**Background**

Older people who can still walk often stop going out, because their hips tire and they fear a fall. They need help with each stride and something steady to hold. The product is a powered hip exoskeleton joined to a four-wheel walker. The maker is a small builder of welded aluminium mobility aids.

**Goals**

- Enter from behind; knees and ankles stay free.
- Suit wearers of up to 100 kg whose hip joints stand 800 to 950 mm above the ground. Nothing may drop while the height is being set.
- Drive each hip with 17.5 N·m, over at least 50° forward and 20° back. Let each leg swing 12° outward, and let the pelvis rise and fall 25 mm each way.
- Travel at 1.0 m/s, climb 5% ramps and hold there without power. Turn on the spot. Roll by hand when the battery is flat.
- Run 2.5 hours at an average of 90 W from a 36 V supply.
- Sense the feet and the way ahead, and show the machine's state.
- One stop control in reach leaves the hips limp and the walker braked, without relying on software.

**Constraints**

- At most 1,050 mm long, 770 mm wide and 25 kg.
- Wheels of at least 180 mm, for rough paving.
- The handles together carry 1,470 N. The outside of each hip unit survives a 250 N push.
- Outdoor use, with rain and splashes.
- 50 a year, as a premium product. The budget allows welding jigs and one simple mould, but no casting or injection dies. Welding is by hand.

---

**What a stride and a stumble ask**

The thigh cuff's middle hangs 204.5 mm below the hip axis. Rated torque therefore pushes the thigh with 17.5 / 0.2045 = 86 N. The motor's 42 N·m peak gives 205 N, and I size the leg's load path for that.

A stumble puts 735 N on each handle. At the grip's far end, 280 mm behind the upright, that bends the upright with 206 N·m.

If wearer and walker together (122 kg) had to be driven up a 5% ramp, that would take 60 N, plus about 24 N of rolling drag.

**Four choices that set the layout**

| Choice | Alternative | Why it loses |
|---|---|---|
| Front omni wheels, steered by the two rear drives | Swivel castors | A 180 mm wheel with 40 mm of trail sweeps a 130 mm radius. Inside 770 mm that leaves 250 mm between the wheels, where the feet swing. Fixed drums leave 548 mm. |
| Twin wheels with the leg's blade in a slot between them | Leg beside the wheel | With the same room for the feet, tube and gap add about 53 mm a side: 692 + 106 = 798 mm. |
| Pelvis yoke on a vertical rail | Yoke on a pivoted arm | Both hips together make 35 N·m, which would tip the yoke against the wearer. |
| 8:1 planetary hip gear | 50:1 strain-wave gear | It reflects 2,500 times the rotor's inertia, against 64 times. A limp hip would drag on the leg. |

**Wheels that need no swivel**

All four drums are 200 mm in diameter and 72 mm wide. A 10 mm blade stands between the halves, so the load stays on the tube's axis.

Each front drum has two rows of twelve rollers, set 15° apart, so that one row is always on the ground.

Each rear drum holds the hip's motor with a 5:1 gear. Two wheels at 5 N·m rated push with 100 N at a 100 mm radius. The 2 N·m rotor brakes hold 2 × 2 × 5 / 0.1 = 200 N without power. A latching lever under each rear blade frees the brake for pushing, and its switch keeps all drives off meanwhile.

**A yoke that floats but does not pitch**

A size 15 rail hangs below the front bar. Its carriages sit 56 mm apart, so 35 N·m loads each with about 625 N. The float is 40 mm each way.

Two springs of 0.48 N/mm, squeezed by 76 mm, lift 73 N. The floating 7.7 kg weighs 76 N. At the ends of travel the wearer feels about 40 N.

The cuffs lie 118 mm inboard of the yoke's arms, so each stride bends the arms sideways. They are 9.53 mm plate; the bow's 4.76 mm would see four times the stress.

**17.5 N·m in a 58 mm disc**

The motor gives 2.3 N·m rated and 5.3 N·m peak. Times eight, that is 18.4 and 42 N·m, before about 3% of gear loss. A motor rated 2.2 N·m would end about 2% short, at 17.1 N·m. A 12-tooth sun, three 36-tooth planets and an 84-tooth ring of module 1 fit a 110 mm body.

One crossed-roller bearing, 60 × 76 × 8, carries the output, because the cuff's offset also tilts it. A spoked lever with strain gauges measures the torque. Urethane buffers stand 5° beyond the driven range.

**From the lever to the thigh**

A hinge below the disc lets the leg swing from 2° in to 15° out. With both legs fully in, the cuffs still clear each other by nearly 5 mm, at the rivets of their liners.

A soft shell cannot carry 205 N, so a 7075 stay runs from the thigh link to the strap inside the cuff. The pelvic band is open for 200 mm behind, and a belt closes it.

**Setting the height without a drop**

A sleeve slides on each upright, over 100 mm each way in 25 mm steps. Two 75 N gas springs carry the 10.6 kg above; with 55 N each, less 20% for tolerance and cold, they would lift only 88 N of its 104 N. With the plungers out the handlebar therefore presses upward, with 46 N, or 76 N if the springs are 20% strong, and is held by hand until the plungers drop in. Low down it presses harder, since a gas spring gains force as it is driven in; how much has to be worked out from the maker's curve. Plungers index the height; clamp collars take the twist.

Fully raised, the guides' middles are only 78 mm apart, and 206 N·m loads them with 2.6 kN. The bush's 62 mm length spreads that to 0.9 MPa; the 22 mm glide ring above it sees about 2.3 MPa.

**Power, stop and cables**

Each rear leg holds a 126 Wh pack. A retractile harness in each rear leg follows the height; a clamped loop under the panel follows the float.

The stop button has two channels. One opens the transistor switch, the other the relay behind it, and each opens the brake coils without the controller.

Four radars watch the feet, a camera looks down at the ground ahead, and a display sits in the panel. Boards are to be coated; lid, panel and hip covers close on gaskets.

**Making fifty a year**

| Pieces | Material | Process and what it asks |
|---|---|---|
| Side tubes, struts | 6061-T6 | Bent or coped tube; one 100 mm knee radius |
| Sleeves, handles, front bar | 6061-T6 | Sawn tube, drilled or milled, welded |
| Yoke, arms, floor, keels | 5052-H32 | Laser-cut plate, plain bends, welded |
| Housings, drive lids, forks, saddle | 6061-T6 | Turned or milled |
| Torque lever, link, carriers | 7075-T6 | Milled or turned; never welded |
| Cuff stay | 7075-T6 | Laser-cut, rolled to a wide radius |
| Suns, planets, pins | 16MnCr5 | Turned, case-hardened; gears hobbed |
| Ring gears | 42CrMo4 | Turned, broached through |
| Hip covers, wheel faces, pods | ASA | Filament-printed, no tools |
| Skirts | PA12 | Powder-printed, for feathered edges |
| Band, cuffs | PP | Cut flat, bent hot |
| Tyres | EPDM | The one mould |

Motors, brakes, omni wheels, bearings, rail, gas springs, packs and sensors are bought.

**Assembly and service**

1. Weld side frames, handlebar and yoke, dress the keels' welds, then coat.
2. Fit gas springs and glide rings to the uprights, and draw in each harness from its leg's mouth. Build each hub drive with its pack, plug it in, slide it into its leg and hold it with four screws. Plug in the front forks; fit wheel discs, omni wheels and radar pods.
3. With bushes and clamp collars already on its sleeves, lower the handlebar on to the uprights and lead the harness through it; strap it down at middle height, since without the floating 7.7 kg the gas springs nominally lift at least 122 N more than it weighs, and fit key screws, plungers and clamp screws.
4. Fit rail, saddle, springs, yoke and boards.
5. Bolt in the hip drives, then links, stays and cuffs.
6. Plug in the harness; close panel and band. Test both stop channels and the brake releases.

A rear wheel comes out with its pack as one unit. Packs are charged in place.

**Against the brief**

| Target | Verdict |
|---|---|
| Rear entry, free knees and ankles | Met in layout; putting on the cuffs to be tested |
| Hip height 800–950 mm | Met: 795–995 mm |
| No drop while setting | Met by calculation: 150 N of lift less 20% for tolerance and cold is 120 N, against 104 N, which leaves 1.6 kg for the yoke's tube, the brake levers and a wider size; the gas springs' tolerance is to be tested |
| Hip torque 17.5 N·m | Not shown yet: 2.3 × 8 × 0.97 = 17.8 N·m is only 2% over, and the gear loss is a guess; the motor's heat and the torque at the lever are to be tested, and if they fall short, a stronger motor must go in |
| 50° forward, 20° back, 12° out | Met at the joints: 60°, 25°, 15°. Missed at the wheels: a straight leg swung out while well forward or back can bring the foot against a front or rear wheel; smooth guards behind the front and ahead of the rear wheels must turn the shoe aside. Their shape has to be worked out with real shoes, which need most of the 548 mm between the wheels to swing out, and the brake's release lever now stands where the rear guard must hang |
| Pelvis 25 mm each way | Met: 27.5 mm left when the height is half a step off |
| 1.0 m/s | Met: 115 rpm gives 1.2 m/s |
| 5% ramp, wearer of 100 kg | Torque met by calculation: 84 N needed, 100 N driven, 200 N braked; the rear tyres' grip to be tested, since the wearer's weight is mostly on the feet |
| Turn on the spot; roll by hand | To be tested: the walker turns about the middle of its rear axle, 380 mm behind the hips, so the wearer must sidestep round it; if wearers can't, the rear wheels must move forward |
| 2.5 h at 90 W, 36 V | Met with new, warm packs: 252 / 90 = 2.8 h. Below 225 Wh, or 89% of their capacity, cold or aged packs miss it, so the walker must be kept indoors between outings; how soon they still miss it is to be tested, and sets when they must be replaced |
| Sensing and display | Provided; performance to be tested |
| Stop without software | Met in the circuit, with both channels tested on every unit, but missed while a release lever is thrown, since its wheel then stays unbraked. Sprung levers on the handles, freeing the brakes only while held and too far ahead of the grips for a hand clenched there in a stumble, must replace the latching ones; how their cables follow the height down the uprights has to be worked out |
| 1,050 × 770 mm | Met: 930 × 692 mm |
| 180 mm wheels | Met: 200 mm |
| 25 kg | Met as drawn: the budget is 19.5 kg, and the parts add up to about 22 kg. The yoke's tube, brake levers, wheel guards and a wider size must fit in the 3 kg left; what they add has to be worked out |
| 1,470 N on the handles | To be tested: 206 N·m gives about 75 MPa in the plain sleeve, before slots and welds |
| 250 N on the hip unit | To be tested |
| Rain | To be tested |
| 50 a year, premium | One mould, no dies; not costed |

These weak spots remain:

- **Keel welds.** Opposed hip torques twist the box and load the front ends of the keels' welds. Their estimated life is 1.2 million strides at 12 N·m but only 0.4 million at rated torque. They are dressed smooth before coating, and the first yoke goes through a fatigue test before anyone relies on it. A charge lasts 9 km, or some 7,000 strides, so 0.4 million are gone in under 60 charges: a closed tube from arm to arm must take the twist off these welds, and its section has to be worked out.
- **Sitting.** The hip buffers stop the thighs 65° forward, too soon to sit down in the machine.
- **Hip width.** The discs stand 360 mm apart and do not adjust. Many wearers near 100 kg are broader, and for them the brief is missed: there must be a second, wider size. A hand has only 47 mm between disc and handle, so the front bar must widen along with yoke and band, by at most the 78 mm left within 770 mm.
- **Height setting.** The clamp screws need a key.

The yoke's tube, the brake levers on the handles, the wheel guards and the wider size are not in the model below yet. Nobody should walk in it until tube, levers and guards are in and tested, and the gas springs' lift is tested too; the wider size can follow.

design.py (build123d, millimetres) builds the pieces and their assembly, and ends with product, the parts list, where each made piece names the folder of its shop programs. Its other words: bodies: what moves as one, the first standing still; joins: how the copies of a body hold; joints: a tree, each at 0 in the pose drawn; stops: copies that meet at the end of a range; couples: gears, screws, belts and cables; rolls: how it runs on the floor; springs: their two ends; cables: drawn only; order: each copy with the way it comes from, and how far; show: about six seconds of the product at work; along: threaded on before the wire is fixed; carries: the load of its use; yearly: how many are made in a year; spec: the ratings, loads, sizes and flows of such a product; drives: what moves each axis. Part 1 of 4:

FILE: design.py
"""Hip exoskeleton on a four-wheel walker: two driven hips, two driven rear wheels, a floating pelvis yoke.

+x points rearward, +y to the wearer's right; x = 0 at the hip axis.
"""
from collections import defaultdict
from math import acos, asin, cos, degrees, pi, radians, sin, sqrt, tan

from build123d import *


# ---- Skeleton
SIDES = {"left": -1, "right": 1}
REAR_X, FRONT_X, SIDE_Y, WHEEL_D = 380, -350, 310, 200
AXLE_Z = WHEEL_D / 2
LEG_ANGLE, STRUT_ANGLE, UPRIGHT_X = 35, 30, -209
BAR_Z, HANDLE_END_X = 1040, 95
HIP_Y, HIP_Z = 180, 895
FLEXION, ABDUCTION = (-25, 60), (-2, 15)  # both cuffs at their inward stops stay clear of each other
HEIGHT_TRAVEL, FLOAT_TRAVEL = 100, 40  # each way

# ---- Side frames
TUBE_D, TUBE_WALL, KNEE_R, TUBE_TOP_Z = 47.625, 2.1, 100, 898
LEG_WAY = Vector(-cos(radians(LEG_ANGLE)), 0, sin(radians(LEG_ANGLE)))
STRUT_WAY = Vector(cos(radians(STRUT_ANGLE)), 0, sin(radians(STRUT_ANGLE)))
LEG_LENGTH = (REAR_X - UPRIGHT_X) / cos(radians(LEG_ANGLE))
FORK_ANGLE = LEG_ANGLE + STRUT_ANGLE
STRUT_LENGTH = (REAR_X - FRONT_X) * sin(radians(LEG_ANGLE)) / sin(radians(FORK_ANGLE))
FORK_AT = (REAR_X - FRONT_X) * sin(radians(STRUT_ANGLE)) / sin(radians(FORK_ANGLE))
FORK_HOLE_AT, FORK_HOLE_D = FORK_AT + 25, 14  # under the strut's end, for the front radar's lead and plug
MOUTH_X, COPE_SHORT, COPE_PLAY = 106, 9, 0.1  # legs and struts end just clear of the treads
POD_L, POD_W, POD_FACE, POD_SCREWS, WINDOW_T = 110, 26, 41.7, 84, 3
POD_REAR_AT, POD_FRONT_AT, POD_ROOM, POD_FOOT, POD_HOLE_D = 167, 200, (64, 20), 20.6, 12
LOCK_Z, LOCK_ANGLE, LOCK_PITCH, LOCK_D, LOCK_PULL = 725, 135, 25, 10, 6  # on the upright's inner front
KEY_Z, KEY_SLOT, KEY_COVER = 887, 7.6, (13, 28.4, 30)  # the cover: width, and radii of its floor and back
END_RING, DRAIN_D = (43.2, 18), 4
BOSS_SIZE, BOSS_TOP, PLUNGER_NOSE = (30, 24), 39.5, 15
GLIDE_BORE, GLIDE_PLAY, GLIDE_L, GLIDE_LIP, SLEEVE_BUSH_L = 48, 0.35, 22, 2, 62  # the bore leaves the coated tube 0.2 of play
GAS_X, GAS_D, GAS_L, GAS_ROD, GAS_NECK, GAS_SEAT = -11, 15, 232, (6, 240), (10, 12), (10, 8)

# ---- Handlebar
BAR_D, BAR_WALL, ELBOW_R, SLEEVE_LOW_Z = 50.8, 1.5, 50.8, 678
BAR_X = UPRIGHT_X - ELBOW_R
SPIGOT_D, END_CAP_T = 47.5, 2
SLEEVE_D, SLEEVE_WALL, HEAD_SPIGOT_D = 53.975, 1.3, 51.1  # leaves room for the glides round the side tube
HEAD_EARS, HEAD_SEAT, HEAD_FOOT, HEAD_HOLE_X, HEAD_HOLE_D = -10, -32, -40, 10.5, 18
SLIT_W, SLIT_L, SLIT_Y = 4, 28, 16  # two slits in the sleeve's mouth, on the upright's inner front
COLLAR_D, COLLAR_L, COLLAR_SLIT, COLLAR_LUG, COLLAR_SCREW_X = 59, 20, 5, (41, 25), 34  # the lug: its reach and width; the collar shows as a ring on the upright
STOP_Y, STOP_BOSS_TOP, EXIT_Y, GROMMET_D, GRIP_AT = 215, 31.5, 110, 18, (120, 280)  # the button stands clear of the floating panel
HARNESS_D, GRIP_LEAD_D, STOP_LEAD_D, CABLE_NIP = 8, 2, 2.4, 0.3  # the float's loop, and what its clamps squeeze it by
LEAD_BESIDE, STOP_LEAD_Y = 5.2, 1.3  # from the harness's axis to the thin leads

# ---- Pelvis slide
# It hangs ahead of the front bar, where the cuffs pass it by 22 at the end of their range and by 16 on their buffers, wherever the float stands
POST_T, POST_DEPTH, POST_AHEAD, POST_FOOT, POST_SHOULDER, POST_BORE = 25.4, 33, 30, -219, 36, 28
NECK_W, NECK_ANGLE, NECK_SEAT = 34, 62, 15  # degrees forward of straight down; the seat: from the bar's axis to its notch
EAR_W, EAR_T, EAR_Z, ROD_X = 24, 9.53, 1004, BAR_X - 50
RAIL_W, RAIL_H, RAIL_L, RAIL_PITCH = 15, 12.5, 178, 60
BLOCK_W, BLOCK_L, BLOCK_H, BLOCK_FLANGE, BLOCK_SCREWS, BLOCK_Z = 52, 40, 24, 7, 41, (882, 938)
RAIL_X = BAR_X - POST_AHEAD
BLOCK_X = RAIL_X + BLOCK_H
ROD_D, ROD_Y, ROD_THREAD = 9.525, 45, 11
SPRING_D, SPRING_WIRE, SPRING_COILS, SPRING_FITTED, SPRING_FREE = 21, 1.5, 14, 74, 150  # together they carry the 7.7 kg that float
ARM_T, ARM_Z, ARM_W, ARM_REACH, WING_T, WING_H = 10, 956, 22, 11, 6, 30
SPRING_Z = ARM_Z - ARM_T - SPRING_FITTED
ROD_L = EAR_Z - SPRING_Z
STOP_TUBE, LOWER_BUFFER_T = (14.287, 2.2), 6
STOP_TUBE_L = SPRING_FITTED - FLOAT_TRAVEL - LOWER_BUFFER_T
SADDLE_T, SADDLE_Z, SADDLE_WEB, SADDLE_CHANNEL = 22, (873, 966), 4, 32
KEEL_T, KEEL_SCREW_X, KEEL_SCREW_Z, KEEL_WINDOW = 4.76, 15, (891, 958), (-212, 925, 34)
KEEL_BELLY, HORN_TIP, HORN_PLAY = [(-150, 912), (-120, 913), (-90, 930)], 8, 2  # the lower edge, between the thighs
KEEL_RELIEF = 12  # its weld ends so far below the rear wall's free edge
KEEL_THROAT_Z, KEEL_THROAT_R = 968, 20  # its front edge runs flush with the bow's face down to this rounded corner

# ---- Yoke, in its own axes: x down its slope, z square to the panel, origin on the hip axis
YOKE_TILT, YOKE_FRONT, YOKE_UNDER, YOKE_HALF, YOKE_R, YOKE_T = 45, -224, -96, 210, 45, 4.76
EYE_T, BOW_LEG = 9.53, 5  # the arms are thicker than the bow, and flush with it outside; the bow's straight ends
ARM_START = YOKE_FRONT + YOKE_R + BOW_LEG
YOKE_BACK, FACET = -112, 28  # the box's rear wall and its bevelled lower edge stay 25 clear of a cuff on its forward buffer
FLOOR_T, FLOOR_R, BOX_DEPTH, LID_T, WELD_GAP, GASKET = 3.04, 3.5, 50, 0.91, 0.05, (3, 1.5, 1)  # gasket: width, free and squeezed
FLOOR_TOP = YOKE_UNDER + FLOOR_T
LID_Z = FLOOR_TOP + BOX_DEPTH
YOKE_TOP = LID_Z - GASKET[2]
EYE_R, EYE_BORE, ARM_HEEL, ARM_TOE = 80, 110.6, -42, -10
PANEL_L, PANEL_W, PANEL_R, PANEL_T, PANEL_X, PANEL_SKIN, PANEL_RIM = 230, 366, 65, 10, -169, 2.5, 4
SKIRT_SCREWS = [(-262, y) for y in (-115, -30, 30, 115)]
PANEL_SCREWS = SKIRT_SCREWS + [(-135, y) for y in (-130, 20, 130)]
BAY_W, BAY_R, BAY_TIP_R = 300, 20, 11  # the panel is cut back to the rear wall for belly and thighs
SKIRT_WALL, SKIRT_FLANGE, SKIRT_PLAY, DISPLAY_HOLE_D = 2.6, (2.4, -255), 0.5, 16
DISPLAY_AT, DISPLAY_GLASS = (-185, 95), (44, 60)
PILLARS = [(x, y) for x in (-190, -148) for y in (-191, 191)]
MAIN_BOARD, MAIN_X, STANDOFF_H = (86, 168, 1.6), -174, 16
MAIN_HOLES = [(x, y) for x in (-38, 26) for y in (-50, 50)]
MAIN_PLUGS = {"battery": (-38.5, 78), "hip": (25, 78), "wheel": (25, 67), "brake": (9, 78), "radar": (-21, 79), "grip": (-8, 60), "CAN": (-10, 70)}  # each on both sides
TWIN_PLUG, PHASE_PITCH = 11, 3.5  # radar and CAN have two plugs a side; the pins of a motor's plug
MAIN_SINGLE_PLUGS = {"switch": (-39, -28), "charger": (-38, -39), "resistor": (35, 16), "stop": (3, 27), "computer": (-25, -28)}
WHEEL_BOARD_AT, UPPER_DECK, INLET_AT, OUTLET_AT, OUTLET_D = (-174, 136), 35, (-207, 112), (188, -55), 14
COMPUTER_AT, RESISTOR_AT, CAMERA_AT = (-170, 136), (-170, -136), (-205, 163)  # under the wheels' drive boards
COMPUTER_SCREWS, RESISTOR_SCREWS, DRAIN_Y = 72, 60, 190
SWITCH_AT, CHARGER_AT = (-211, 138), (-211, -138)  # under the yoke

# ---- Band and cuffs
BAND_X, BAND_Z, BAND_HALF, BAND_R, BAND_GAP = (-46, 154), (880, 1040), 179.5, 76, 200
BAND_T, BAND_LINER_T, CUFF_T, CUFF_LINER_T = 1.5, 5, 3, 8
GROIN_Z, GROIN_ANGLE = 965, 35  # the band's front ends above the swing of the thighs, and so far round its corners
BAND_SCREWS, BAND_POST_X, BAND_POST_D, FLAT_HEAD = (30, 45), 33, 12.7, (13, 1.2)  # the head of band screws and sleeve nuts
BELT_T, BELT_H, BELT_ENDS = 1, 50, (25, 45)
BRACKET_T, BRACKET_W = 3.04, 80
CUFF_X, CUFF_Z, CUFF_Y, CUFF_W, CUFF_R, CUFF_SLIT, CUFF_SCREWS = (-70, 152), (623, 758), 87, 156, 58, 22, (24, 28)
RIVET_D, RIVET_PITCH, RIVET_X = 4, 100, 40
STAY_T, STAY_H, STAY_END, STAY_SCREWS = 3.42, 84, 14, (13, 56)
STRAP_T, STRAP_H, STRAP_L, SLEEVE_NUT = 1.5, 50, 155, (6, 4.5)  # the nut's barrel
PAD_T, PAD_H, PAD_ANGLE, STRAP_WINDOW = 8, 90, 45, 54  # the pad and the liner's window reach so far round the front corners

# ---- Motor and gear stage, shared by hips and rear wheels; z from the rotor bell's back
STATOR_D, STATOR_BORE, STACK, COIL_END, SLOTS, POLES = 88, 66, (4.1, 13.1), 1.5, 36, 42
ROTOR_D, ROTOR_BORE, ROTOR_L, MAGNET_T = 96, 91, 14.1, 1
BELL_WEB, BELL_RIM, PLATE_Z, BEARING_TOP = 2, 3.4, (15.1, 17.4), 16
MODULE, SHIFT, BACKLASH, PLANET_TEETH, GEAR_Z = 1, 0.3, 0.08, 36, (-9.6, -1.6)
PIN_D, PIN_END_D, PIN_L, PIN_HEAD, NEEDLE_D, THRUST_T, END_FLOAT = 6, 5, 15.6, (11, 0.9), 10, 0.5, 0.1
RACEWAY_D, CUP_SEAT_D, CUP_BORE = PIN_D - 0.005, NEEDLE_D - 0.012, PIN_D + 0.025  # 6 h6 and 10 N6, as an HK0608 asks; under its needles when it is pressed in
PLANET_HOLES, TOOTH_CHAMFER, DOWEL = (20.6, 6), 0.4, (3, 10)
SEATED, PRESS, TIGHT = 0.01, 0.02, 0.03  # interferences; the first is a ball bearing's in its housing
BONDED = 0.02  # the play of a seat for retaining compound
CARRIER_FACE = GEAR_Z[0] - THRUST_T
SUN_END = GEAR_Z[0] - 0.2
HIP = dict(sun=12, ring=84, ring_d=100, ring_w=8.9, ring_screws=93, shaft=10, bearing=(10, 19, 5), nose=12.8, hub=18, lip=16.5, boss=24, plate=100)
HUB = dict(sun=24, ring=96, ring_d=112, ring_w=8.6, ring_screws=105, shaft=20, bearing=(20, 27, 4), nose=22.4, hub=26, lip=25, boss=32, plate=112)
LEAD_R, LEAD_D = 40, 7
KNURL_STEP, PILOT_PLAY = 0.6, 0.1  # a sun's knurled seat is so much larger than its shaft

# ---- Hip, z outward from the disc's inner face
DISC_D, DISC_FACE_D, DISC_T, DISC_CONE, COVER_WALL, COVER_FACE, COVER_SEAM = 174, 135, 58, 23, 2, 1.6, 0.15
HIP_MOTOR_Z, HIP_BODY_D, HIP_BODY_Z, HIP_FLANGE = 29.6, 110, (9, 45.5), (128, 14)
HIP_MOUNT, HIP_LID_SCREWS, OUTPUT_SCREWS, OUTPUT_PILOT = 119, 105, 50, 35
OUTPUT_BEARING, OUTPUT_Z, CLAMP_T, CLAMP_NIP, CLAMP_FREE = (60, 76, 8), 10.5, 0.76, 0.16, (89, 0.3)  # the clamp springs in a recess under the ring gear
GEAR_FLOOR = OUTPUT_Z + OUTPUT_BEARING[2] - CLAMP_NIP
HIP_SEAT_Z = YOKE_HALF - EYE_T - HIP_Y
LEVER_Z, LEVER_HUB_D, LEVER_RIM, LEVER_W, SPOKE_W = (2.5, 8.5), 66, (88, 104), 40, 6
HINGE_DROP, HINGE_D, HINGE_R, CLEVIS_AT, LINK_W, BUSH = 104, 8, 9, 88.5, 24, (12, 16, 2, 12)
DISC_SPRING, DISC_SPRING_GAP = (8.2, 16, 0.8, 1.2), 0.93  # bore, outside, thickness, free height
FORK_ROOM, HINGE_HEAD, HINGE_FLATS, HINGE_PLAY = 1.6, 12, 10, 0.03  # the spring drops into its room loose
LINK_T, LINK_END, ROOF, ROOF_PLAY = 5, 136, 7, 0.05
BUFFER_R, BUFFER_D, OVERTRAVEL, STOP_POST, STOP_FOOT, STOP_SCREWS = 72, 16, 5, (10, 18), (14, 8), 14
COVER_SCREW_R, COVER_SCREWS, HIP_CABLE = 72, (140, 190, 240, 283), (71, 120)  # degrees forward of straight down
LEVER_NOTCH, ARM_NOTCH, EYE_SLOT, GUARD = (-46, 81), (55, 108), (25, 9), (3.6, 10.6)
SLOT_WEB = 8  # the eye swells round its cable slot, inside the cover
DRIVE_BOARD, BOARD_GAP, THERMAL_PAD = (100, 62, 1.2), 6, (29, 11, 40)
ENCODER_SPACERS = [(-2, -15), (-1.5, 19)]  # they hold the board beside the encoder, and their screws' heads prop the cover when it is pushed in
MAGNET, MAGNET_GAP, HOLDER_D, HOLDER_FLATS, HOLDER_STUD = (6, 2.5), 2.1, 12, 10, 6.5  # the gap: from the magnet to the board
DRIVE_PLUGS = {"motor": (38, 0), "supply": (23.5, -26.2), "bus": (9.3, -27), "Hall": (-5.3, -27), "thigh": (-19.5, -27)}  # no two are alike
MOTOR_PLUG_MOUTH = 51.2, 2.6

# ---- Twin wheels, z along the axle, x toward the tube
DRUM_W, SLOT_W, RIM_D, RIM_T, WEB_T = 72, 12, 190, 2, 1.8  # a drum rolls in two halves, and its blade passes through the slot between them
DISC_BOSS, DISC_HUB_D, DISC_NOSE_D, HUB_CAP = (64, 5), 23, 17, (22, 16, 4)
AXLE_D, AXLE_MID_D, AXLE_END, AXLE_BEARING, AXLE_BEARING_Z, SPLINE = 12, 14, 31.7, (12, 28, 8), 20, (8, 2.5, 9)  # the spline: grooves, their width and root
AXLE_SEAT, SPLINE_PLAY = AXLE_BEARING_Z + AXLE_BEARING[2], 0.02
HUB_MOTOR_Z, HUB_BODY_D, HUB_LEDGE_D, HUB_LID, HUB_LID_SCREWS, SEAL_CORD = -3.8, 117, 99, (129, 2), 121, 1.5
BLADE_T, BLADE_W, BLADE_R, FLANGE_T, PLUG_D, PLUG_L, PLUG_SCREWS = 10, 28, 8.2, 3, 43.1, 38, (8, 30)
PLUG_END = MOUTH_X + PLUG_L
LEAD_ANGLE, LEAD_Z, PLUG_CABLE, PLUG_FLAT, SEAL_BORE = 60, 18.5, 18.5, 14.4, 8  # the wheel cable's way
RELEASE_X, RELEASE_H, RELEASE_SCREWS, RELEASE_PIVOT, RELEASE_L, RELEASE_SWING, BOWDEN_D = (64, 94), 19, (74, 81), (88, -28), 52, 40, 4
RELEASE_KINK, SWITCH_LEAD = (20, 36, 12), (2.5, -53)  # the paddle stands off the leg by a finger; the lead of the lever's switch, and where it enters the hub
PACK_L, PACK_SPIGOT, PACK_PIN, PACK_LOBE, PACK_PAD, CONNECTOR, CONNECTOR_UP = 274, (24, 20), (5, 40, -3, -10), (10.8, 9.6), (2, 30), (20, 34), 6
PACK_TOP = PLUG_END + PACK_L
# The struts end at the front drums, so these cannot swivel: their treads are rollers, which let the front move sideways
ROLLERS, ROLLER_D, ROLLER_L, ROLLER_PIN, ROLLER_Z, OMNI_D, OMNI_T = 12, 24, 34, 5, 20.5, 188, 11.8
ROLLER_R = (WHEEL_D - ROLLER_D) / 2
FACE_D, FACE_T, FACE_RING = 186, 1.4, 120  # the cover stays clear of the ground
FRONT_BEARING_Z, BARREL_D, FORK_BORE, OMNI_FLATS, END_PLAY = 6, 35, 33, 10, 0.1
AXLE_FLATS = OMNI_FLATS - 0.15
FRONT_SEAT = FRONT_BEARING_Z + AXLE_BEARING[2]

PITCH = {3: 0.5, 4: 0.7, 5: 0.8, 6: 1, 8: 1.25, 10: 1.5}
CLEAR = {3: 3.4, 4: 4.5, 5: 5.5, 6: 6.6}
UP, DOWN = (0, 0, 1), (0, 0, -1)


# ---- Helpers

def polar(r, angle):
    return r * cos(radians(angle)), r * sin(radians(angle))


def circle_of(d, count, first=0):
    return [polar(d / 2, first + 360 * k / count) for k in range(count)]


def corners(length, width):
    return [(x * length / 2, y * width / 2) for x in (-1, 1) for y in (-1, 1)]


def round_hip(r, angle, side=-1):
    """A point in a hip's own axes, so many degrees forward of straight down."""
    return side * r * sin(radians(angle)), -r * cos(radians(angle))


def on_yoke(r, angle):
    """The same point as (x, z) of the yoke."""
    return round_hip(r, angle - YOKE_TILT)


def chamfered(points):
    """Corners given as (r, z) or (r, z, chamfer), as plain points."""
    out = []
    for before, point, after in zip(points[-1:] + points[:-1], points, points[1:] + points[:1]):
        at = Vector(point[:2])
        out += [at + (Vector(p[:2]) - at).normalized() * point[2] for p in (before, after)] if point[2:] else [at]
    return [(round(p.X, 4), round(p.Y, 4)) for p in out]


def section(points):
    """Half the section of a round piece."""
    return Plane.XZ * Face(Wire.make_polygon(chamfered(points)))


def annulus(bore, outside, z0, z1):
    return section([(bore / 2, z0), (outside / 2, z0), (outside / 2, z1), (bore / 2, z1)])


def hole(at, along, d, depth, **more):
    """A through hole unless blind=True; more: tap, pitch, ream, countersink."""
    return dict(at=tuple(at), along=tuple(along), d=d, depth=depth, **more)


def clearance(at, along, m, depth, sunk=False):
    return hole(at, along, CLEAR[m], depth, **({"countersink": round(2.24 * m, 2)} if sunk else {}))


def tapped(at, along, m, depth, pitch=None, **more):
    pitch = pitch or PITCH[m]
    return hole(at, along, round(m - pitch + 0.01, 1), depth, tap=m, pitch=pitch, **more)


def reamed(at, along, d, depth, **more):
    return hole(at, along, round(d - (0.2 if d < 13 else 0.5), 1), depth, ream=d, **more)


def drilled_depth(h):
    """How deep the drill's full diameter goes in a blind hole."""
    return h["depth"] + (2 * h["pitch"] if "tap" in h else 0.8 if "ream" in h else 0)


def cutters(holes):
    """What a list of holes takes away."""
    out = []
    for h in holes:
        r, core, sunk = h.get("tap", h.get("ream", h["d"])) / 2, h["d"] / 2, h.get("countersink", 0) / 2
        points = [(0, 0), (sunk, 0), (r, sunk - r)] if sunk else [(0, 0), (r, 0)]
        points += [(r, h["depth"])]
        if h.get("blind"):
            end = drilled_depth(h)
            points += [(core, h["depth"]), (core, end)] * (core < r) + [(0, end + 0.6 * core)]
        else:
            points += [(0, h["depth"])]
        out.append(Plane(h["at"], z_dir=h["along"]) * Solid.revolve(section(points), 360, Axis.Z))
    return out


def mirrored(part, plane):
    with BuildPart() as other:
        add(part)
        mirror(about=plane, mode=Mode.REPLACE)
    return other.part


def tooth_outline(teeth, shift, backlash, tip=1.0, root=1.25):
    """Involute teeth of 20 degrees, the first on +x; each flank is one arc."""
    pressure = radians(20)
    base, outer, inner = (MODULE * r for r in (teeth / 2 * cos(pressure), teeth / 2 + shift + tip, teeth / 2 + shift - root))
    start = max(base, inner)

    def half(r):
        roll = acos(base / r)
        return degrees((pi / 2 + 2 * shift * tan(pressure) - backlash / MODULE) / teeth + tan(pressure) - pressure - tan(roll) + roll)

    edges = []
    for k in range(teeth):
        middle = 360 * k / teeth
        for way in (-1, 1):
            edges.append(Edge.make_three_point_arc(*(polar(r, middle + way * half(r)) for r in (start, 0.6 * start + 0.4 * outer, outer))))
            if inner < start:
                edges.append(Edge.make_line(*(polar(r, middle + way * half(start)) for r in (inner, start))))
        edges.append(Edge.make_line(polar(outer, middle - half(outer)), polar(outer, middle + half(outer))))
        edges.append(Edge.make_line(polar(inner, middle + half(start)), polar(inner, middle + 360 / teeth - half(start))))
    return Face(Wire(edges))


def strip_outline(points, radius, thickness):
    """A bent strip, edge on: points along its outer face, turning left; radius outside the bends."""
    points = [Vector(p) for p in points]
    lefts = [Vector(0, 0, 1).cross((b - a).normalized()) for a, b in zip(points, points[1:])]
    inner = [p + (a + b) * (thickness / (1 + a.dot(b))) for p, a, b in zip(points, lefts[:1] + lefts, lefts + lefts[-1:])]
    with BuildSketch() as strip:
        with BuildLine():
            FilletPolyline(*points, radius=radius)
            FilletPolyline(*inner, radius=radius - thickness)
            Line(points[0], inner[0])
            Line(points[-1], inner[-1])
        make_face()
    return strip.sketch


def sector(r0, r1, first, last):
    """Part of a ring, between two angles."""
    arcs = [Edge.make_three_point_arc(*(polar(r, a) for a in (first, (first + last) / 2, last))) for r in (r0, r1)]
    return Face(Wire(arcs + [Edge.make_line(polar(r0, a), polar(r1, a)) for a in (first, last)]))


# ---- Side frames: the origin of a side tube is the rear axle, of a strut the front axle

LOCK_WAY = Vector(*polar(1, LOCK_ANGLE))
LOCK_FACE = Vector(UPRIGHT_X - REAR_X, 0, LOCK_Z - AXLE_Z) + LOCK_WAY * (TUBE_D / 2)
LEG_UNDER = Vector(-LEG_WAY.Z, 0, LEG_WAY.X)


def pod_holes(way, at):
    spots = [way * (at + k * POD_SCREWS / 2) + Vector(0, TUBE_D / 2, 0) for k in (-1, 0, 1)]
    return [tapped(p, (0, -1, 0), 3, 3) for p in spots[::2]] + [hole(spots[1], (0, -1, 0), POD_HOLE_D, 3.5)]


def mouth_holes(way, under):
    """For the four screws that draw a wheel's plug into the underside of its tube."""
    outward = [(under + Vector(0, k, 0)).normalized() for k in (-1, 1)]
    return [clearance(way * (MOUTH_X + x) + out * (TUBE_D / 2), -out, 5, 3) for x in PLUG_SCREWS for out in outward]


SIDE_TUBE_HOLES = (
    pod_holes(LEG_WAY, POD_REAR_AT)
    + mouth_holes(LEG_WAY, LEG_UNDER)
    + [hole(LEG_WAY * FORK_HOLE_AT + LEG_UNDER * (TUBE_D / 2), -LEG_UNDER, FORK_HOLE_D, 4)]
    + [hole(LOCK_FACE + Vector(0, 0, z), -LOCK_WAY, LOCK_D + 0.1, 3) for z in range(-HEIGHT_TRAVEL, HEIGHT_TRAVEL + 1, LOCK_PITCH)]
    + [clearance(LOCK_FACE + Vector(0, 0, KEY_Z - LOCK_Z), -LOCK_WAY, 4, 3)]
    + [hole(LEG_WAY * (PLUG_END + DRAIN_D / 2) + LEG_UNDER * (TUBE_D / 2), -LEG_UNDER, DRAIN_D, 3)]
)


def make_left_side_tube():
    with BuildPart() as tube:
        with BuildLine():
            FilletPolyline(LEG_WAY * MOUTH_X, LEG_WAY * LEG_LENGTH, (UPRIGHT_X - REAR_X, 0, TUBE_TOP_Z - AXLE_Z), radius=KNEE_R)
        with BuildSketch(Plane(LEG_WAY * MOUTH_X, z_dir=LEG_WAY)):
            Circle(TUBE_D / 2)
            Circle(TUBE_D / 2 - TUBE_WALL, mode=Mode.SUBTRACT)
        sweep()
        add(cutters(SIDE_TUBE_HOLES), mode=Mode.SUBTRACT)
    return tube.part


def make_right_side_tube():
    return mirrored(make_left_side_tube(), Plane.XZ)


END_RING_HOLES = ([tapped((*polar(END_RING[0] / 2, a), KEY_Z - TUBE_TOP_Z), (*polar(-1, a), 0), 4, 5, blind=True) for a in (-LOCK_ANGLE, LOCK_ANGLE)]
                  + [tapped((GAS_X, 0, -END_RING[1]), UP, GAS_NECK[0], END_RING[1], pitch=1), hole((HEAD_HOLE_X, 0, 0), DOWN, HEAD_HOLE_D, END_RING[1], countersink=HEAD_HOLE_D + 2)])


def end_ring_profile():
    outside, length = END_RING
    return [(0, -length), (outside / 2, -length, 0.5), (outside / 2, 0), (0, 0)]


def make_tube_end_ring():
    """Closes the top of a side tube: it carries the gas spring, takes the key screw's thread and guides the harness."""
    with BuildPart() as ring:
        revolve(section(end_ring_profile()), Axis.Z)
        add(cutters(END_RING_HOLES), mode=Mode.SUBTRACT)
    return ring.part


SLEEVE_BORE = SLEEVE_D - 2 * SLEEVE_WALL
GLIDE_HOLES = [hole((SLEEVE_BORE / 2, 0, KEY_Z - TUBE_TOP_Z), (-1, 0, 0), 7.2, 3)]
SLEEVE_BUSH_HOLES = [hole((SLEEVE_D / 2, 0, LOCK_Z - SLEEVE_LOW_Z), (-1, 0, 0), 16.5, 6)]


def glide_profile():
    bore, outside, lip = GLIDE_BORE / 2 - 0.05, (SLEEVE_BORE - GLIDE_PLAY) / 2, END_RING[0] / 2
    return [(bore, -GLIDE_L, 0.4), (outside, -GLIDE_L, 0.4), (outside, GLIDE_LIP, 1), (lip, GLIDE_LIP), (lip, 0), (bore, 0)]


def make_glide_ring():
    """Caps a side tube and runs in the sleeve; the key screw's head keeps it on."""
    with BuildPart() as ring:
        revolve(section(glide_profile()), Axis.Z)
        add(cutters(GLIDE_HOLES), mode=Mode.SUBTRACT)
    return ring.part


def sleeve_bush_profile():
    bore, outside = GLIDE_BORE / 2, (SLEEVE_BORE + 0.05) / 2
    return [(bore, -GLIDE_LIP, 0.4), (SLEEVE_D / 2, -GLIDE_LIP, 0.8), (SLEEVE_D / 2, 0), (outside, 0), (outside, SLEEVE_BUSH_L, 0.6), (bore, SLEEVE_BUSH_L, 0.4)]


def make_sleeve_bush():
    """Lines the sleeve's mouth and runs on the side tube; the plunger's nose keeps it in."""
    with BuildPart() as bush:
        revolve(section(sleeve_bush_profile()), Axis.Z)
        add(cutters(SLEEVE_BUSH_HOLES), mode=Mode.SUBTRACT)
    return bush.part


STRUT_HOLES = pod_holes(Vector(1, 0, 0), POD_FRONT_AT) + mouth_holes(Vector(1, 0, 0), Vector(DOWN))
COPE_WAY = Vector(-cos(radians(FORK_ANGLE)), 0, sin(radians(FORK_ANGLE)))


def make_left_strut():
    with BuildPart() as strut:
        with BuildSketch(Plane.YZ.offset(MOUTH_X)):
            Circle(TUBE_D / 2)
            Circle(TUBE_D / 2 - TUBE_WALL, mode=Mode.SUBTRACT)
        extrude(amount=STRUT_LENGTH - COPE_SHORT - MOUTH_X)
        with BuildSketch(Plane((STRUT_LENGTH, 0, 0), z_dir=COPE_WAY)):
            Circle((TUBE_D + COPE_PLAY) / 2)
        extrude(amount=TUBE_D, both=True, mode=Mode.SUBTRACT)
        add(cutters(STRUT_HOLES), mode=Mode.SUBTRACT)
    return strut.part


def make_right_strut():
    return mirrored(make_left_strut(), Plane.XZ)


def make_radar_pod():
    """Sits on a lower tube, whose axis is x."""
    with BuildPart() as pod:
        with BuildSketch(Plane.XY.offset(POD_FACE - WINDOW_T)):
            SlotOverall(POD_L, POD_W)
            RectangleRounded(*POD_ROOM, 3, mode=Mode.SUBTRACT)
            with GridLocations(POD_SCREWS, 0, 2, 1):
                Circle(1.8, mode=Mode.SUBTRACT)
        extrude(amount=POD_FOOT + WINDOW_T - POD_FACE)
        Cylinder(TUBE_D / 2, 2 * POD_L, rotation=(0, 90, 0), mode=Mode.SUBTRACT)
    return pod.part


WINDOW_HOLES = [clearance((k * POD_SCREWS / 2, 0, WINDOW_T), DOWN, 3, WINDOW_T, sunk=True) for k in (-1, 1)]


def make_radar_window():
    with BuildPart() as window:
        with BuildSketch():
            SlotOverall(POD_L, POD_W)
        extrude(amount=WINDOW_T)
        add(cutters(WINDOW_HOLES), mode=Mode.SUBTRACT)
    return window.part


# ---- Handlebar

SLEEVE_L = BAR_Z + HEAD_SEAT - SLEEVE_LOW_Z
HANDLE_L = HANDLE_END_X - END_CAP_T - UPRIGHT_X
BAR_HALF_L = SIDE_Y - ELBOW_R
SLEEVE_HOLES = [hole((LOCK_Z - SLEEVE_LOW_Z, 0, SLEEVE_D / 2), DOWN, 16.5, 4)]
KEY_RUN = [(KEY_Z - SLEEVE_LOW_Z + x, 0) for x in (0.25 - HEIGHT_TRAVEL, HEIGHT_TRAVEL + 1)]
SLIT_RUNS = [[(-SLIT_W, y), (SLIT_L - SLIT_W / 2, y)] for y in (-SLIT_Y, SLIT_Y)]
HANDLE_HOLES = [hole((x, 0, -BAR_D / 2), UP, d, 4) for x, d in ((HEAD_HOLE_X, HEAD_HOLE_D), (GRIP_AT[0] - 4, 6))]
LEFT_BAR_HOLES = [hole((EXIT_Y, 0, -BAR_D / 2), UP, GROMMET_D, 4)]
RIGHT_BAR_HOLES = LEFT_BAR_HOLES + [hole((STOP_Y, 0, BAR_D / 2), DOWN, 16.5, 4)]


def bar_tube(length, holes, d=BAR_D, wall=BAR_WALL):
    with BuildPart() as tube:
        with BuildSketch(Plane.YZ):
            Circle(d / 2)
            Circle(d / 2 - wall, mode=Mode.SUBTRACT)
        extrude(amount=length)
        add(cutters(holes), mode=Mode.SUBTRACT)
    return tube.part


def make_sleeve():
    """The upper part of an upright: it slides over the side tube, so its lower edge shows as a seam."""
    with BuildPart() as sleeve:
        add(bar_tube(SLEEVE_L, SLEEVE_HOLES, SLEEVE_D, SLEEVE_WALL))
        with BuildSketch():  # the key screw's head runs in this slot and ends the travel
            SlotArc(Edge.make_line(*KEY_RUN), KEY_SLOT)
            for run in SLIT_RUNS:
                SlotArc(Edge.make_line(*run), SLIT_W)
        extrude(amount=BAR_D, mode=Mode.SUBTRACT)
    return sleeve.part


COLLAR_JAW = (COLLAR_LUG[1] - COLLAR_SLIT) / 2
COLLAR_HOLES = [kind((COLLAR_SCREW_X, k * COLLAR_LUG[1] / 2, 0), (0, -k, 0), 6, COLLAR_JAW) for kind, k in ((clearance, 1), (tapped, -1))]


def collar_outline():
    with BuildSketch() as outline:
        Circle(COLLAR_D / 2)
        Rectangle(*COLLAR_LUG, align=(Align.MIN, Align.CENTER))
        fillet(outline.vertices().group_by(Axis.X)[-1], 2)
        fillet([v for v in outline.vertices() if v.X > 0 and abs(Vector(v).length - COLLAR_D / 2) < 0.01], 5)
    return outline.sketch


def make_clamp_collar():
    """Squeezes the sleeve's slit mouth and its bush on to the side tube. With 6 kN in its screw it holds 120 N m of twist, so the plunger only indexes the height.

    It is bonded to the sleeve opposite its slit, and so stays in place while its screw is eased."""
    with BuildPart() as collar:
        with BuildSketch():
            add(collar_outline())
            Circle((SLEEVE_D + PRESS) / 2, mode=Mode.SUBTRACT)
            Rectangle(COLLAR_D, COLLAR_SLIT, align=(Align.MIN, Align.CENTER), mode=Mode.SUBTRACT)
        extrude(amount=COLLAR_L / 2, both=True)
        add(cutters(COLLAR_HOLES), mode=Mode.SUBTRACT)
    return collar.part


KEY_MIDDLE = (KEY_RUN[0][0] + KEY_RUN[1][0]) / 2
KEY_COVER_L = KEY_RUN[1][0] - KEY_RUN[0][0] + KEY_COVER[0] + 2
KEY_COVER_HOLES = [hole((KEY_Z - SLEEVE_LOW_Z - KEY_MIDDLE, 0, KEY_COVER[2]), DOWN, KEY_SLOT, 2)]


def make_key_cover():
    """Bridges the sleeve's slot, which would else let the upright twist; the key screw goes in through its hole."""
    width, floor, back = KEY_COVER
    with BuildPart() as cover:
        with BuildSketch(Plane.XY.offset(back)):
            RectangleRounded(KEY_COVER_L, width, 3)
        extrude(amount=-back / 2)
        Cylinder(SLEEVE_D / 2, 2 * KEY_COVER_L, rotation=(0, 90, 0), mode=Mode.SUBTRACT)
        with BuildSketch():
            SlotCenterToCenter(KEY_RUN[1][0] - KEY_RUN[0][0], KEY_SLOT)
        extrude(amount=floor, mode=Mode.SUBTRACT)
        add(cutters(KEY_COVER_HOLES), mode=Mode.SUBTRACT)
    return cover.part


def make_handle():
    return bar_tube(HANDLE_L, HANDLE_HOLES)


def front_bar(side, holes):
    """The halves meet over the post's head, notched for its neck."""
    with BuildPart() as bar:
        add(bar_tube(BAR_HALF_L, holes))
        with Locations(Rot(side * NECK_ANGLE, 0, 0) * Pos(0, 0, -NECK_SEAT)):
            Box(POST_T + 2 * WELD_GAP, BAR_D, BAR_D, align=(Align.CENTER, Align.CENTER, Align.MAX), mode=Mode.SUBTRACT)
    return bar.part


def make_left_front_bar():
    return front_bar(-1, LEFT_BAR_HOLES)


def make_right_front_bar():
    return front_bar(1, RIGHT_BAR_HOLES)


def end_cap_profile():
    spigot = SPIGOT_D / 2
    return [(0, END_CAP_T), (BAR_D / 2, END_CAP_T, 0.6), (BAR_D / 2, 0), (spigot, 0), (spigot, -5, 0.5), (spigot - 2, -5), (spigot - 2, 0), (0, 0)]


def make_handle_cap():
    with BuildPart() as cap:
        revolve(section(end_cap_profile()), Axis.Z)
    return cap.part


def head_profile():
    return [(0, HEAD_FOOT), (HEAD_SPIGOT_D / 2, HEAD_FOOT, 0.8), (HEAD_SPIGOT_D / 2, HEAD_SEAT), (SLEEVE_D / 2, HEAD_SEAT), (SLEEVE_D / 2, HEAD_EARS), (0, HEAD_EARS)]


HEAD_HOLES = [hole((HEAD_HOLE_X, 0, HEAD_FOOT), UP, HEAD_HOLE_D, HEAD_EARS - HEAD_FOOT), hole((GAS_X, 0, HEAD_FOOT), UP, *GAS_SEAT, blind=True)]


def make_left_upright_head():
    """Closes the sleeve, and beds the handle and the start of the elbow."""
    with BuildPart() as head:
        revolve(section(head_profile()), Axis.Z)
        with BuildLine():
            Line((BAR_D, 0), (0, 0))
            TangentArc((0, 0), (-ELBOW_R, ELBOW_R), tangent=(-1, 0))
        with BuildSketch(Plane.YZ.offset(BAR_D)):
            Circle(BAR_D / 2)
        sweep(mode=Mode.SUBTRACT)
        add(cutters(HEAD_HOLES), mode=Mode.SUBTRACT)
    return head.part


def make_right_upright_head():
    return mirrored(make_left_upright_head(), Plane.XZ)


BOSS_HOLES = [tapped((0, 0, BOSS_TOP), DOWN, 16, 15, pitch=1.5)]
STOP_BOSS_HOLES = [tapped((0, 0, STOP_BOSS_TOP), DOWN, 16, 8, pitch=1)]


def tube_boss(tube_d, top, holes):
    with BuildPart() as boss:
        with BuildSketch(Plane.XY.offset(top)):
            RectangleRounded(*BOSS_SIZE, 6)
        extrude(amount=-top / 2)
        Cylinder(tube_d / 2, 2 * BOSS_SIZE[0], rotation=(0, 90, 0), mode=Mode.SUBTRACT)
        add(cutters(holes), mode=Mode.SUBTRACT)
    return boss.part


def make_lock_boss():
    return tube_boss(SLEEVE_D, BOSS_TOP, BOSS_HOLES)


def make_button_boss():
    return tube_boss(BAR_D, STOP_BOSS_TOP, STOP_BOSS_HOLES)


# ---- Pelvis slide

RAIL_SCREWS = [POST_FOOT + RAIL_L / 2 + k * RAIL_PITCH for k in (-1, 0, 1)]
POST_FRONT = -POST_AHEAD - POST_DEPTH
POST_HOLES = [clearance((POST_FRONT, 0, z), (1, 0, 0), 5, POST_DEPTH) for z in RAIL_SCREWS]
POST_WINDOWS = [((0, 0), POST_BORE)] + [((POST_FRONT + POST_DEPTH / 2, z + RAIL_PITCH / 2), 16) for z in RAIL_SCREWS[:2]]


def post_outline():
    """As (x, z) from the front bar's axis."""
    neck = Vector(polar(1, -90 - NECK_ANGLE))
    lower, upper = (Vector(polar(NECK_W / 2, a - NECK_ANGLE)) for a in (0, 180))
    throat = lower + neck * ((lower.X + POST_AHEAD) / -neck.X)
    nape = upper + neck * ((POST_SHOULDER + upper.X - upper.Y) / (neck.Y - neck.X))
    with BuildSketch() as outline:
        Polygon(upper, nape, (POST_FRONT, POST_FRONT + POST_SHOULDER), (POST_FRONT, POST_FOOT), (-POST_AHEAD, POST_FOOT), throat, lower, align=None)
        Circle(SPIGOT_D / 2)
        for corner, radius in ((throat, 6.5), (lower + neck * NECK_SEAT, 6.5), (upper + neck * NECK_SEAT, 6.5), ((POST_FRONT, POST_FOOT), 20)):
            fillet(outline.vertices().sort_by_distance(corner)[0], radius)
    return outline.sketch


def make_post():
    """Its round head lies inside the front bar and backs the seam of the two halves, which are welded to it all round. A wearer who sinks on to the yoke with 1000 N bends it with 80 MPa."""
    with BuildPart() as post:
        with BuildSketch(Plane.XZ):
            add(post_outline())
            for at, d in POST_WINDOWS:
                with Locations(at):
                    Circle(d / 2, mode=Mode.SUBTRACT)
        extrude(amount=POST_T / 2, both=True)
        add(cutters(POST_HOLES), mode=Mode.SUBTRACT)
    return post.part


EAR_HOLES = [tapped((0, ROD_Y, 0), UP, 6, EAR_T)]


def ear_outline():
    with BuildSketch() as ear:
        with Locations((0, POST_T / 2)):
            Rectangle(EAR_W, ROD_Y - POST_T / 2, align=(Align.CENTER, Align.MIN))
        with Locations((0, ROD_Y)):
            Circle(EAR_W / 2)
    return ear.sketch


def make_rod_ear():
    """Welded to the post's side; a spring rod hangs from it."""
    with BuildPart() as ear:
        extrude(ear_outline(), EAR_T, dir=UP)
        add(cutters(EAR_HOLES), mode=Mode.SUBTRACT)
    return ear.part


def rod_profile():
    return [(0, -ROD_L), (ROD_D / 2, -ROD_L, 0.5), (ROD_D / 2, 0), (2.25, 0), (2.25, 2), (3, 2), (3, ROD_THREAD, 0.7), (0, ROD_THREAD)]


ROD_HOLES = [tapped((0, 0, -ROD_L), UP, 6, 12, blind=True)]


def make_spring_rod():
    with BuildPart() as rod:
        revolve(section(rod_profile()), Axis.Z)
        add(cutters(ROD_HOLES), mode=Mode.SUBTRACT)
    return rod.part


def make_balance_spring():
    with BuildPart() as spring:
        revolve(annulus(SPRING_D - 2 * SPRING_WIRE, SPRING_D, 0, SPRING_FITTED), Axis.Z)
    return spring.part


def make_stop_tube():
    """Stands on the spring seat: with the buffer on top of it, it ends the float and takes the weight of a wearer who leans on the yoke."""
    with BuildPart() as tube:
        revolve(annulus(STOP_TUBE[0] - 2 * STOP_TUBE[1], STOP_TUBE[0], 0, STOP_TUBE_L), Axis.Z)
    return tube.part


SLOPE = Pos(0, 0, HIP_Z) * Rot(0, YOKE_TILT, 0)
FACET_ENDS = [(YOKE_BACK - FACET, YOKE_UNDER), (YOKE_BACK, YOKE_UNDER + FACET)]
BLOCK_HOLES = [(k * BLOCK_SCREWS / 2, z - ARM_Z) for k in (-1, 1) for z in BLOCK_Z]
SADDLE_HOLES = ([tapped((0, y, z), (1, 0, 0), 4, 11, blind=True) for y, z in BLOCK_HOLES]
                + [tapped((KEEL_SCREW_X, k * BLOCK_W / 2, z - ARM_Z), (0, -k, 0), 6, (BLOCK_W - SADDLE_CHANNEL) / 2) for k in (-1, 1) for z in KEEL_SCREW_Z]
                + [hole((ROD_X - BLOCK_X, y, 0), DOWN, 11, ARM_T) for y in (-ROD_Y, ROD_Y)])


def saddle_outline():
    """Its face on the carriages, with the two wings, as (y, z)."""
    low, high = (z - ARM_Z for z in SADDLE_Z)
    with BuildSketch() as outline:
        with Locations((0, (low + high) / 2)):
            Rectangle(BLOCK_W, high - low)
        Rectangle(2 * ROD_Y + ARM_W, WING_H, align=(Align.CENTER, Align.MAX))
        fillet([v for v in outline.vertices() if abs(abs(v.X) - BLOCK_W / 2) < 0.01 and low + 1 < v.Y < high - 1], 6.5)
    return outline.sketch


def make_saddle():
    """A channel between the carriages and the yoke's keels; its two arms rest on the balance springs."""
    low, high = (z - ARM_Z for z in SADDLE_Z)
    with BuildPart() as saddle:
        extrude(Plane.YZ * saddle_outline(), WING_T, dir=(1, 0, 0))
        with BuildSketch(Plane.YZ):
            with Locations((0, (low + high) / 2)):
                Rectangle(BLOCK_W, high - low)
        extrude(amount=SADDLE_T)
        with BuildSketch(Plane.YZ.offset(SADDLE_WEB)):
            Rectangle(SADDLE_CHANNEL, -4 * low)
        extrude(amount=SADDLE_T, mode=Mode.SUBTRACT)
        with BuildSketch(Plane.YZ):
            with Locations([(y, -ARM_T / 2) for y in (-ROD_Y, ROD_Y)]):
                Rectangle(ARM_W, ARM_T)
        extrude(amount=ROD_X - BLOCK_X - ARM_REACH)
        add(cutters(SADDLE_HOLES), mode=Mode.SUBTRACT)
    return saddle.part


def make_keel():
    """Bolted to the saddle's side and welded along the box's floor, facet and rear wall; its horn carries the band's bracket. As (x, z) of the robot."""
    hugs = [(YOKE_BACK + HORN_PLAY, LID_Z + LID_T + PANEL_T + HORN_PLAY), (YOKE_BACK + HORN_PLAY, YOKE_TOP), (YOKE_BACK, YOKE_TOP - KEEL_RELIEF), *FACET_ENDS[::-1], (YOKE_FRONT, YOKE_UNDER)]
    box = [point(SLOPE, x, 0, z)[::2] for x, z in hugs]
    edge, (low, high), face, top = BLOCK_X + WING_T + 0.5, SADDLE_Z, BAND_X[0] - BRACKET_T, BAND_Z[1] - HORN_TIP / 2
    throat = box[-1][0] - (box[-1][1] - KEEL_THROAT_Z) * tan(radians(YOKE_TILT)), KEEL_THROAT_Z
    with BuildPart() as keel:
        with BuildSketch() as outline:
            Polygon(throat, (edge, high), (edge, low), (BLOCK_X + SADDLE_T, low), *KEEL_BELLY, (face, GROIN_Z), (face, top), (face - HORN_TIP, top), *map(tuple, box), align=None)
            fillet(outline.vertices().sort_by_distance(throat)[0], KEEL_THROAT_R)
            with Locations([(BLOCK_X + KEEL_SCREW_X, z) for z in KEEL_SCREW_Z]):
                Circle(CLEAR[6] / 2, mode=Mode.SUBTRACT)
            with Locations(KEEL_WINDOW[:2]):
                Circle(KEEL_WINDOW[2] / 2, mode=Mode.SUBTRACT)
        extrude(amount=KEEL_T, dir=UP)
    return keel.part


# ---- Yoke

BUFFER_ANGLES = [a + k * (OVERTRAVEL + degrees(asin((LEVER_W + BUFFER_D) / 2 / BUFFER_R))) for a, k in zip(FLEXION, (-1, 1))]
STOP_ANGLES = [(a, a + k * 2 * degrees(asin(STOP_SCREWS / 2 / BUFFER_R))) for a, k in zip(BUFFER_ANGLES, (-1, 1))]
BAND_POST_AT = Vector(BAND_POST_X, sum(BAND_Z) / 2 - HIP_Z)
EYE_HOLES = [(clearance, 5, [on_yoke(BUFFER_R, a) for pair in STOP_ANGLES for a in pair]), (clearance, 3, [on_yoke(COVER_SCREW_R, a) for a in COVER_SCREWS]),
             (clearance, 4, circle_of(HIP_MOUNT, 8, 22.5) + [tuple(BAND_POST_AT.rotate(Axis.Z, YOKE_TILT))[:2]])]
ARM_HOLES = [kind((*at, EYE_T), DOWN, m, EYE_T) for kind, m, spots in EYE_HOLES for at in spots]

def arm_outline():
    """One arm of the yoke as (x, z), from the bow's end to the eye that takes the hip drive."""
    start, toe = ARM_START, (ARM_TOE, -sqrt(EYE_R ** 2 - ARM_TOE ** 2))
    with BuildSketch() as arm:
        Polygon((start, YOKE_UNDER), (ARM_HEEL, YOKE_UNDER), toe, (0, YOKE_TOP), (start, YOKE_TOP), align=None)
        fillet(arm.vertices().sort_by_distance((ARM_HEEL, YOKE_UNDER))[0], 15)
        Circle(EYE_R)
        with Locations(on_yoke(*HIP_CABLE)):
            SlotOverall(*(size + 2 * SLOT_WEB for size in EYE_SLOT), rotation=YOKE_TILT - HIP_CABLE[1])
        Circle(EYE_BORE / 2, mode=Mode.SUBTRACT)
        with Locations(on_yoke(*HIP_CABLE)):
            SlotOverall(*EYE_SLOT, rotation=YOKE_TILT - HIP_CABLE[1], mode=Mode.SUBTRACT)
    return arm.sketch


def make_yoke():
    """The bow: the box's front wall and its two corners."""
    with BuildPart() as yoke:
        bow = strip_outline([(ARM_START, YOKE_HALF), (YOKE_FRONT, YOKE_HALF), (YOKE_FRONT, -YOKE_HALF), (ARM_START, -YOKE_HALF)], YOKE_R, YOKE_T)
        extrude(Plane.XY.offset(YOKE_UNDER) * bow, YOKE_TOP - YOKE_UNDER, dir=UP)
    return yoke.part


def make_yoke_arm():
    """Butt-welded to the bow and dressed flush. The cuff lies inboard of it, so every stride bends it sideways."""
    with BuildPart() as arm:
        extrude(arm_outline(), EYE_T, dir=UP)
        add(cutters(ARM_HOLES), mode=Mode.SUBTRACT)
    return arm.part


def box_outline(inset, back):
    with BuildSketch() as box:
        with Locations((YOKE_FRONT + inset, 0)):
            Rectangle(back - YOKE_FRONT - inset, 2 * (YOKE_HALF - inset), align=(Align.MIN, Align.CENTER))
        fillet(box.vertices().group_by(Axis.X)[0], YOKE_R - inset)
    return box.sketch


DRIVE_HOLES = corners(*(2 * v for v in polar(HIP_LID_SCREWS / 2, 30)))
STANDOFFS = [(MAIN_X + x, y) for x, y in MAIN_HOLES]
DECK_PILLARS = [(WHEEL_BOARD_AT[0] + y, side * WHEEL_BOARD_AT[1] + x) for side in (-1, 1) for x, y in DRIVE_HOLES]
UNIT_SCREWS = [(at[0], at[1] + k * apart / 2) for at, apart in ((COMPUTER_AT, COMPUTER_SCREWS), (RESISTOR_AT, RESISTOR_SCREWS)) for k in (-1, 1)]
FLOOR_HOLES = ([tapped((*at, FLOOR_TOP), DOWN, 3, FLOOR_T) for at in UNIT_SCREWS]
               + [tapped((*at, FLOOR_TOP), DOWN, m, FLOOR_T, pitch) for at, m, pitch in ((CAMERA_AT, 12, 0.5), (SWITCH_AT, 10, 0.75), (CHARGER_AT, 8, 1))]
               + [hole((*at, FLOOR_TOP), DOWN, 4.2, FLOOR_T) for at in STANDOFFS] + [clearance((*at, FLOOR_TOP), DOWN, 3, FLOOR_T) for at in DECK_PILLARS]
               + [clearance((*at, FLOOR_TOP), DOWN, 4, FLOOR_T) for at in PILLARS]
               + [hole((YOKE_BACK, k * OUTLET_AT[0], OUTLET_AT[1]), (-1, 0, 0), OUTLET_D, FLOOR_T) for k in (-1, 1)]
               + [hole((YOKE_BACK - FACET / 2, k * DRAIN_Y, YOKE_UNDER + FACET / 2), Vector(-1, 0, 1).normalized(), DRAIN_D, FLOOR_T) for k in (-1, 1)])
FLOOR_INSET, FLOOR_BEND_X = YOKE_T + WELD_GAP, YOKE_BACK - FACET - (FLOOR_T + FLOOR_R) * tan(radians(YOKE_TILT / 2))
FLOOR_HALF = YOKE_HALF - EYE_T - WELD_GAP  # between the arms


def floor_outline():
    with BuildSketch() as floor:
        add(box_outline(FLOOR_INSET, ARM_START - WELD_GAP))
        with Locations((ARM_START - WELD_GAP, 0)):
            Rectangle(FLOOR_BEND_X - ARM_START + WELD_GAP, 2 * FLOOR_HALF, align=(Align.MIN, Align.CENTER))
        with Locations([(INLET_AT[0], k * INLET_AT[1]) for k in (-1, 1)]):
            Circle(GROMMET_D / 2, mode=Mode.SUBTRACT)
    return floor.sketch


def make_yoke_floor():
    """Floor and rear wall of the electronics box; the facet between them lies level and drains it."""
    with BuildPart() as floor:
        extrude(Plane.XY.offset(YOKE_UNDER) * floor_outline(), FLOOR_T)
        wall = strip_outline([(FLOOR_BEND_X - 1, YOKE_UNDER), *FACET_ENDS, (YOKE_BACK, YOKE_TOP)], FLOOR_R + FLOOR_T, FLOOR_T)
        extrude(Plane.XZ * wall, FLOOR_HALF, both=True)
        add(cutters(FLOOR_HOLES), mode=Mode.SUBTRACT)
    return floor.part


def panel_outline(inset=0):
    with BuildSketch() as outline:
        with Locations((PANEL_X, 0)):
            RectangleRounded(PANEL_L - 2 * inset, PANEL_W - 2 * inset, PANEL_R - inset)
        with Locations((YOKE_BACK - inset, 0)):
            RectangleRounded(PANEL_L, BAY_W + 2 * inset, BAY_R + inset, align=(Align.MIN, Align.CENTER), mode=Mode.SUBTRACT)
        fillet(outline.vertices().group_by(Axis.X)[-1], BAY_TIP_R - inset)
    return outline.sketch


def make_yoke_lid():
    outline = box_outline(0, YOKE_BACK) + panel_outline()
    with BuildPart() as lid:
        with BuildSketch():
            add(outline)
            with Locations(PILLARS):
                Circle(CLEAR[4] / 2, mode=Mode.SUBTRACT)
            with Locations(PANEL_SCREWS):
                Circle(CLEAR[3] / 2, mode=Mode.SUBTRACT)
            with Locations(DISPLAY_AT):
                Circle(DISPLAY_HOLE_D / 2, mode=Mode.SUBTRACT)
        extrude(amount=LID_T)
    return lid.part


PANEL_HOLES = [hole((*at, 0), UP, 4, 6, blind=True) for at in PANEL_SCREWS]


def make_panel():
    """Stands on its bosses; its rim ends short of them, on a gasket."""
    outline, hollow = panel_outline(), panel_outline(PANEL_RIM)
    with BuildPart() as panel:
        with BuildSketch():
            add(outline)
            with Locations(DISPLAY_AT):
                RectangleRounded(DISPLAY_GLASS[0] + 0.6, DISPLAY_GLASS[1] + 0.6, 7, mode=Mode.SUBTRACT)
        extrude(amount=PANEL_T)
        for area, depth in ((hollow, PANEL_T - PANEL_SKIN), (outline, GASKET[2])):
            with BuildSketch():
                add(area)
                with Locations(PANEL_SCREWS):
                    Circle(5, mode=Mode.SUBTRACT)
            extrude(amount=depth, mode=Mode.SUBTRACT)
        add(cutters(PANEL_HOLES), mode=Mode.SUBTRACT)
    return panel.part


def make_left_skirt():
    """Hangs plumb from the panel's front edge, so that the gap to the front bar stays 3 wide over the whole float and shears no finger."""
    plumb, (flange_t, flange_x) = Vector(sin(radians(YOKE_TILT)), 0, -cos(radians(YOKE_TILT))), SKIRT_FLANGE
    outline, inside = panel_outline(), panel_outline(SKIRT_WALL)
    corner = (Align.MAX, Align.MAX, Align.MAX)
    with BuildPart() as skirt:
        extrude(outline, flange_t / -plumb.Z, dir=plumb)
        split(bisect_by=Plane.YZ.offset(flange_x), keep=Keep.BOTTOM)
        extrude(outline - inside, PANEL_L / 2, dir=plumb)
        with Locations((YOKE_FRONT - SKIRT_PLAY, -SKIRT_PLAY / 2, 0)):
            Box(PANEL_L, PANEL_W, PANEL_L, align=corner, mode=Mode.INTERSECT)
        add(cutters([clearance((*at, 0), DOWN, 3, flange_t) for at in SKIRT_SCREWS[:2]] + [hole((*at, -flange_t), DOWN, 6.5, 40) for at in SKIRT_SCREWS[:2]]), mode=Mode.SUBTRACT)
    return skirt.part


def make_right_skirt():
    return mirrored(make_left_skirt(), Plane.XZ)


# ---- Band and cuffs; the left cuff, stay and belt, turned over, are the right ones

BAND_MID_Z, CUFF_MID_Z = sum(BAND_Z) / 2, sum(CUFF_Z) / 2
BAND_H, CUFF_H = BAND_Z[1] - BAND_Z[0], CUFF_Z[1] - CUFF_Z[0]
BRACKET_Z, BRACKET_H = (GROIN_Z + BAND_Z[1]) / 2, BAND_Z[1] - GROIN_Z
BRACKET_HOLES = [hole((*at, 0), UP, 5.4, BRACKET_T) for at in corners(*BAND_SCREWS)]
BAND_HOLES = ([clearance((BAND_X[0] + BAND_T, y, BRACKET_Z - BAND_MID_Z + z), (-1, 0, 0), 4, BAND_T) for y, z in corners(*BAND_SCREWS)]
              + [clearance((BAND_POST_X, side * (BAND_HALF - BAND_T), 0), (0, side, 0), 4, BAND_T + 0.2) for side in (-1, 1)])
BAND_POST_L = YOKE_HALF - EYE_T - BAND_HALF
BAND_POST_HOLES = [tapped((0, 0, z), along, 4, 7.5, blind=True) for z, along in ((0, UP), (BAND_POST_L, DOWN))]
CUFF_HOLES = [clearance((CUFF_X[0], y, z), (1, 0, 0), 4, CUFF_T, sunk=True) for y, z in corners(*CUFF_SCREWS)]
STAY_HOLES = ([clearance((x, CUFF_T - CUFF_W / 2, z), (0, 1, 0), 4, STAY_T + 0.1, sunk=True) for x, z in corners(*STAY_SCREWS)]
              + [hole((CUFF_X[0] + CUFF_T, y, z), (1, 0, 0), SLEEVE_NUT[0] + 0.1, STAY_T) for y, z in corners(*CUFF_SCREWS)])
STRAP_X, STRAP_W, STRAP_R = CUFF_X[0] + CUFF_T + STAY_T, CUFF_W - 2 * (CUFF_T + CUFF_LINER_T) - 1, CUFF_R - CUFF_T - CUFF_LINER_T
NUT_HOLES = [hole((STRAP_X, y, z), (1, 0, 0), SLEEVE_NUT[0] + 0.4, STRAP_T) for y, z in corners(*CUFF_SCREWS)]
LINER_HOLES = [hole((RIVET_X, side * CUFF_W / 2, k * RIVET_PITCH / 2), (0, -side, 0), RIVET_D, CUFF_T + CUFF_LINER_T) for side in (1, -1) for k in (-1, 1)]
PAD_HOLES = [{**h, "d": RIVET_D + 2} for h in LINER_HOLES]


def make_band_bracket():
    """Welded on the horns of the two keels."""
    with BuildPart() as bracket:
        with BuildSketch():
            RectangleRounded(BRACKET_W, BRACKET_H, 8)
        extrude(amount=BRACKET_T)
        add(cutters(BRACKET_HOLES), mode=Mode.SUBTRACT)
    return bracket.part


def band_path(inset):
    front, back, half = BAND_X[0] + inset, BAND_X[1] - inset, BAND_HALF - inset
    return [(back, BAND_GAP / 2), (back, half), (front, half), (front, -half), (back, -half), (back, -BAND_GAP / 2)]


def cuff_path(inset):
    front, back, half = CUFF_X[0] + inset, CUFF_X[1] - inset, CUFF_W / 2 - inset
    return [(back, CUFF_SLIT / 2), (back, half), (front, half), (front, -half), (back, -half), (back, -CUFF_SLIT / 2)]
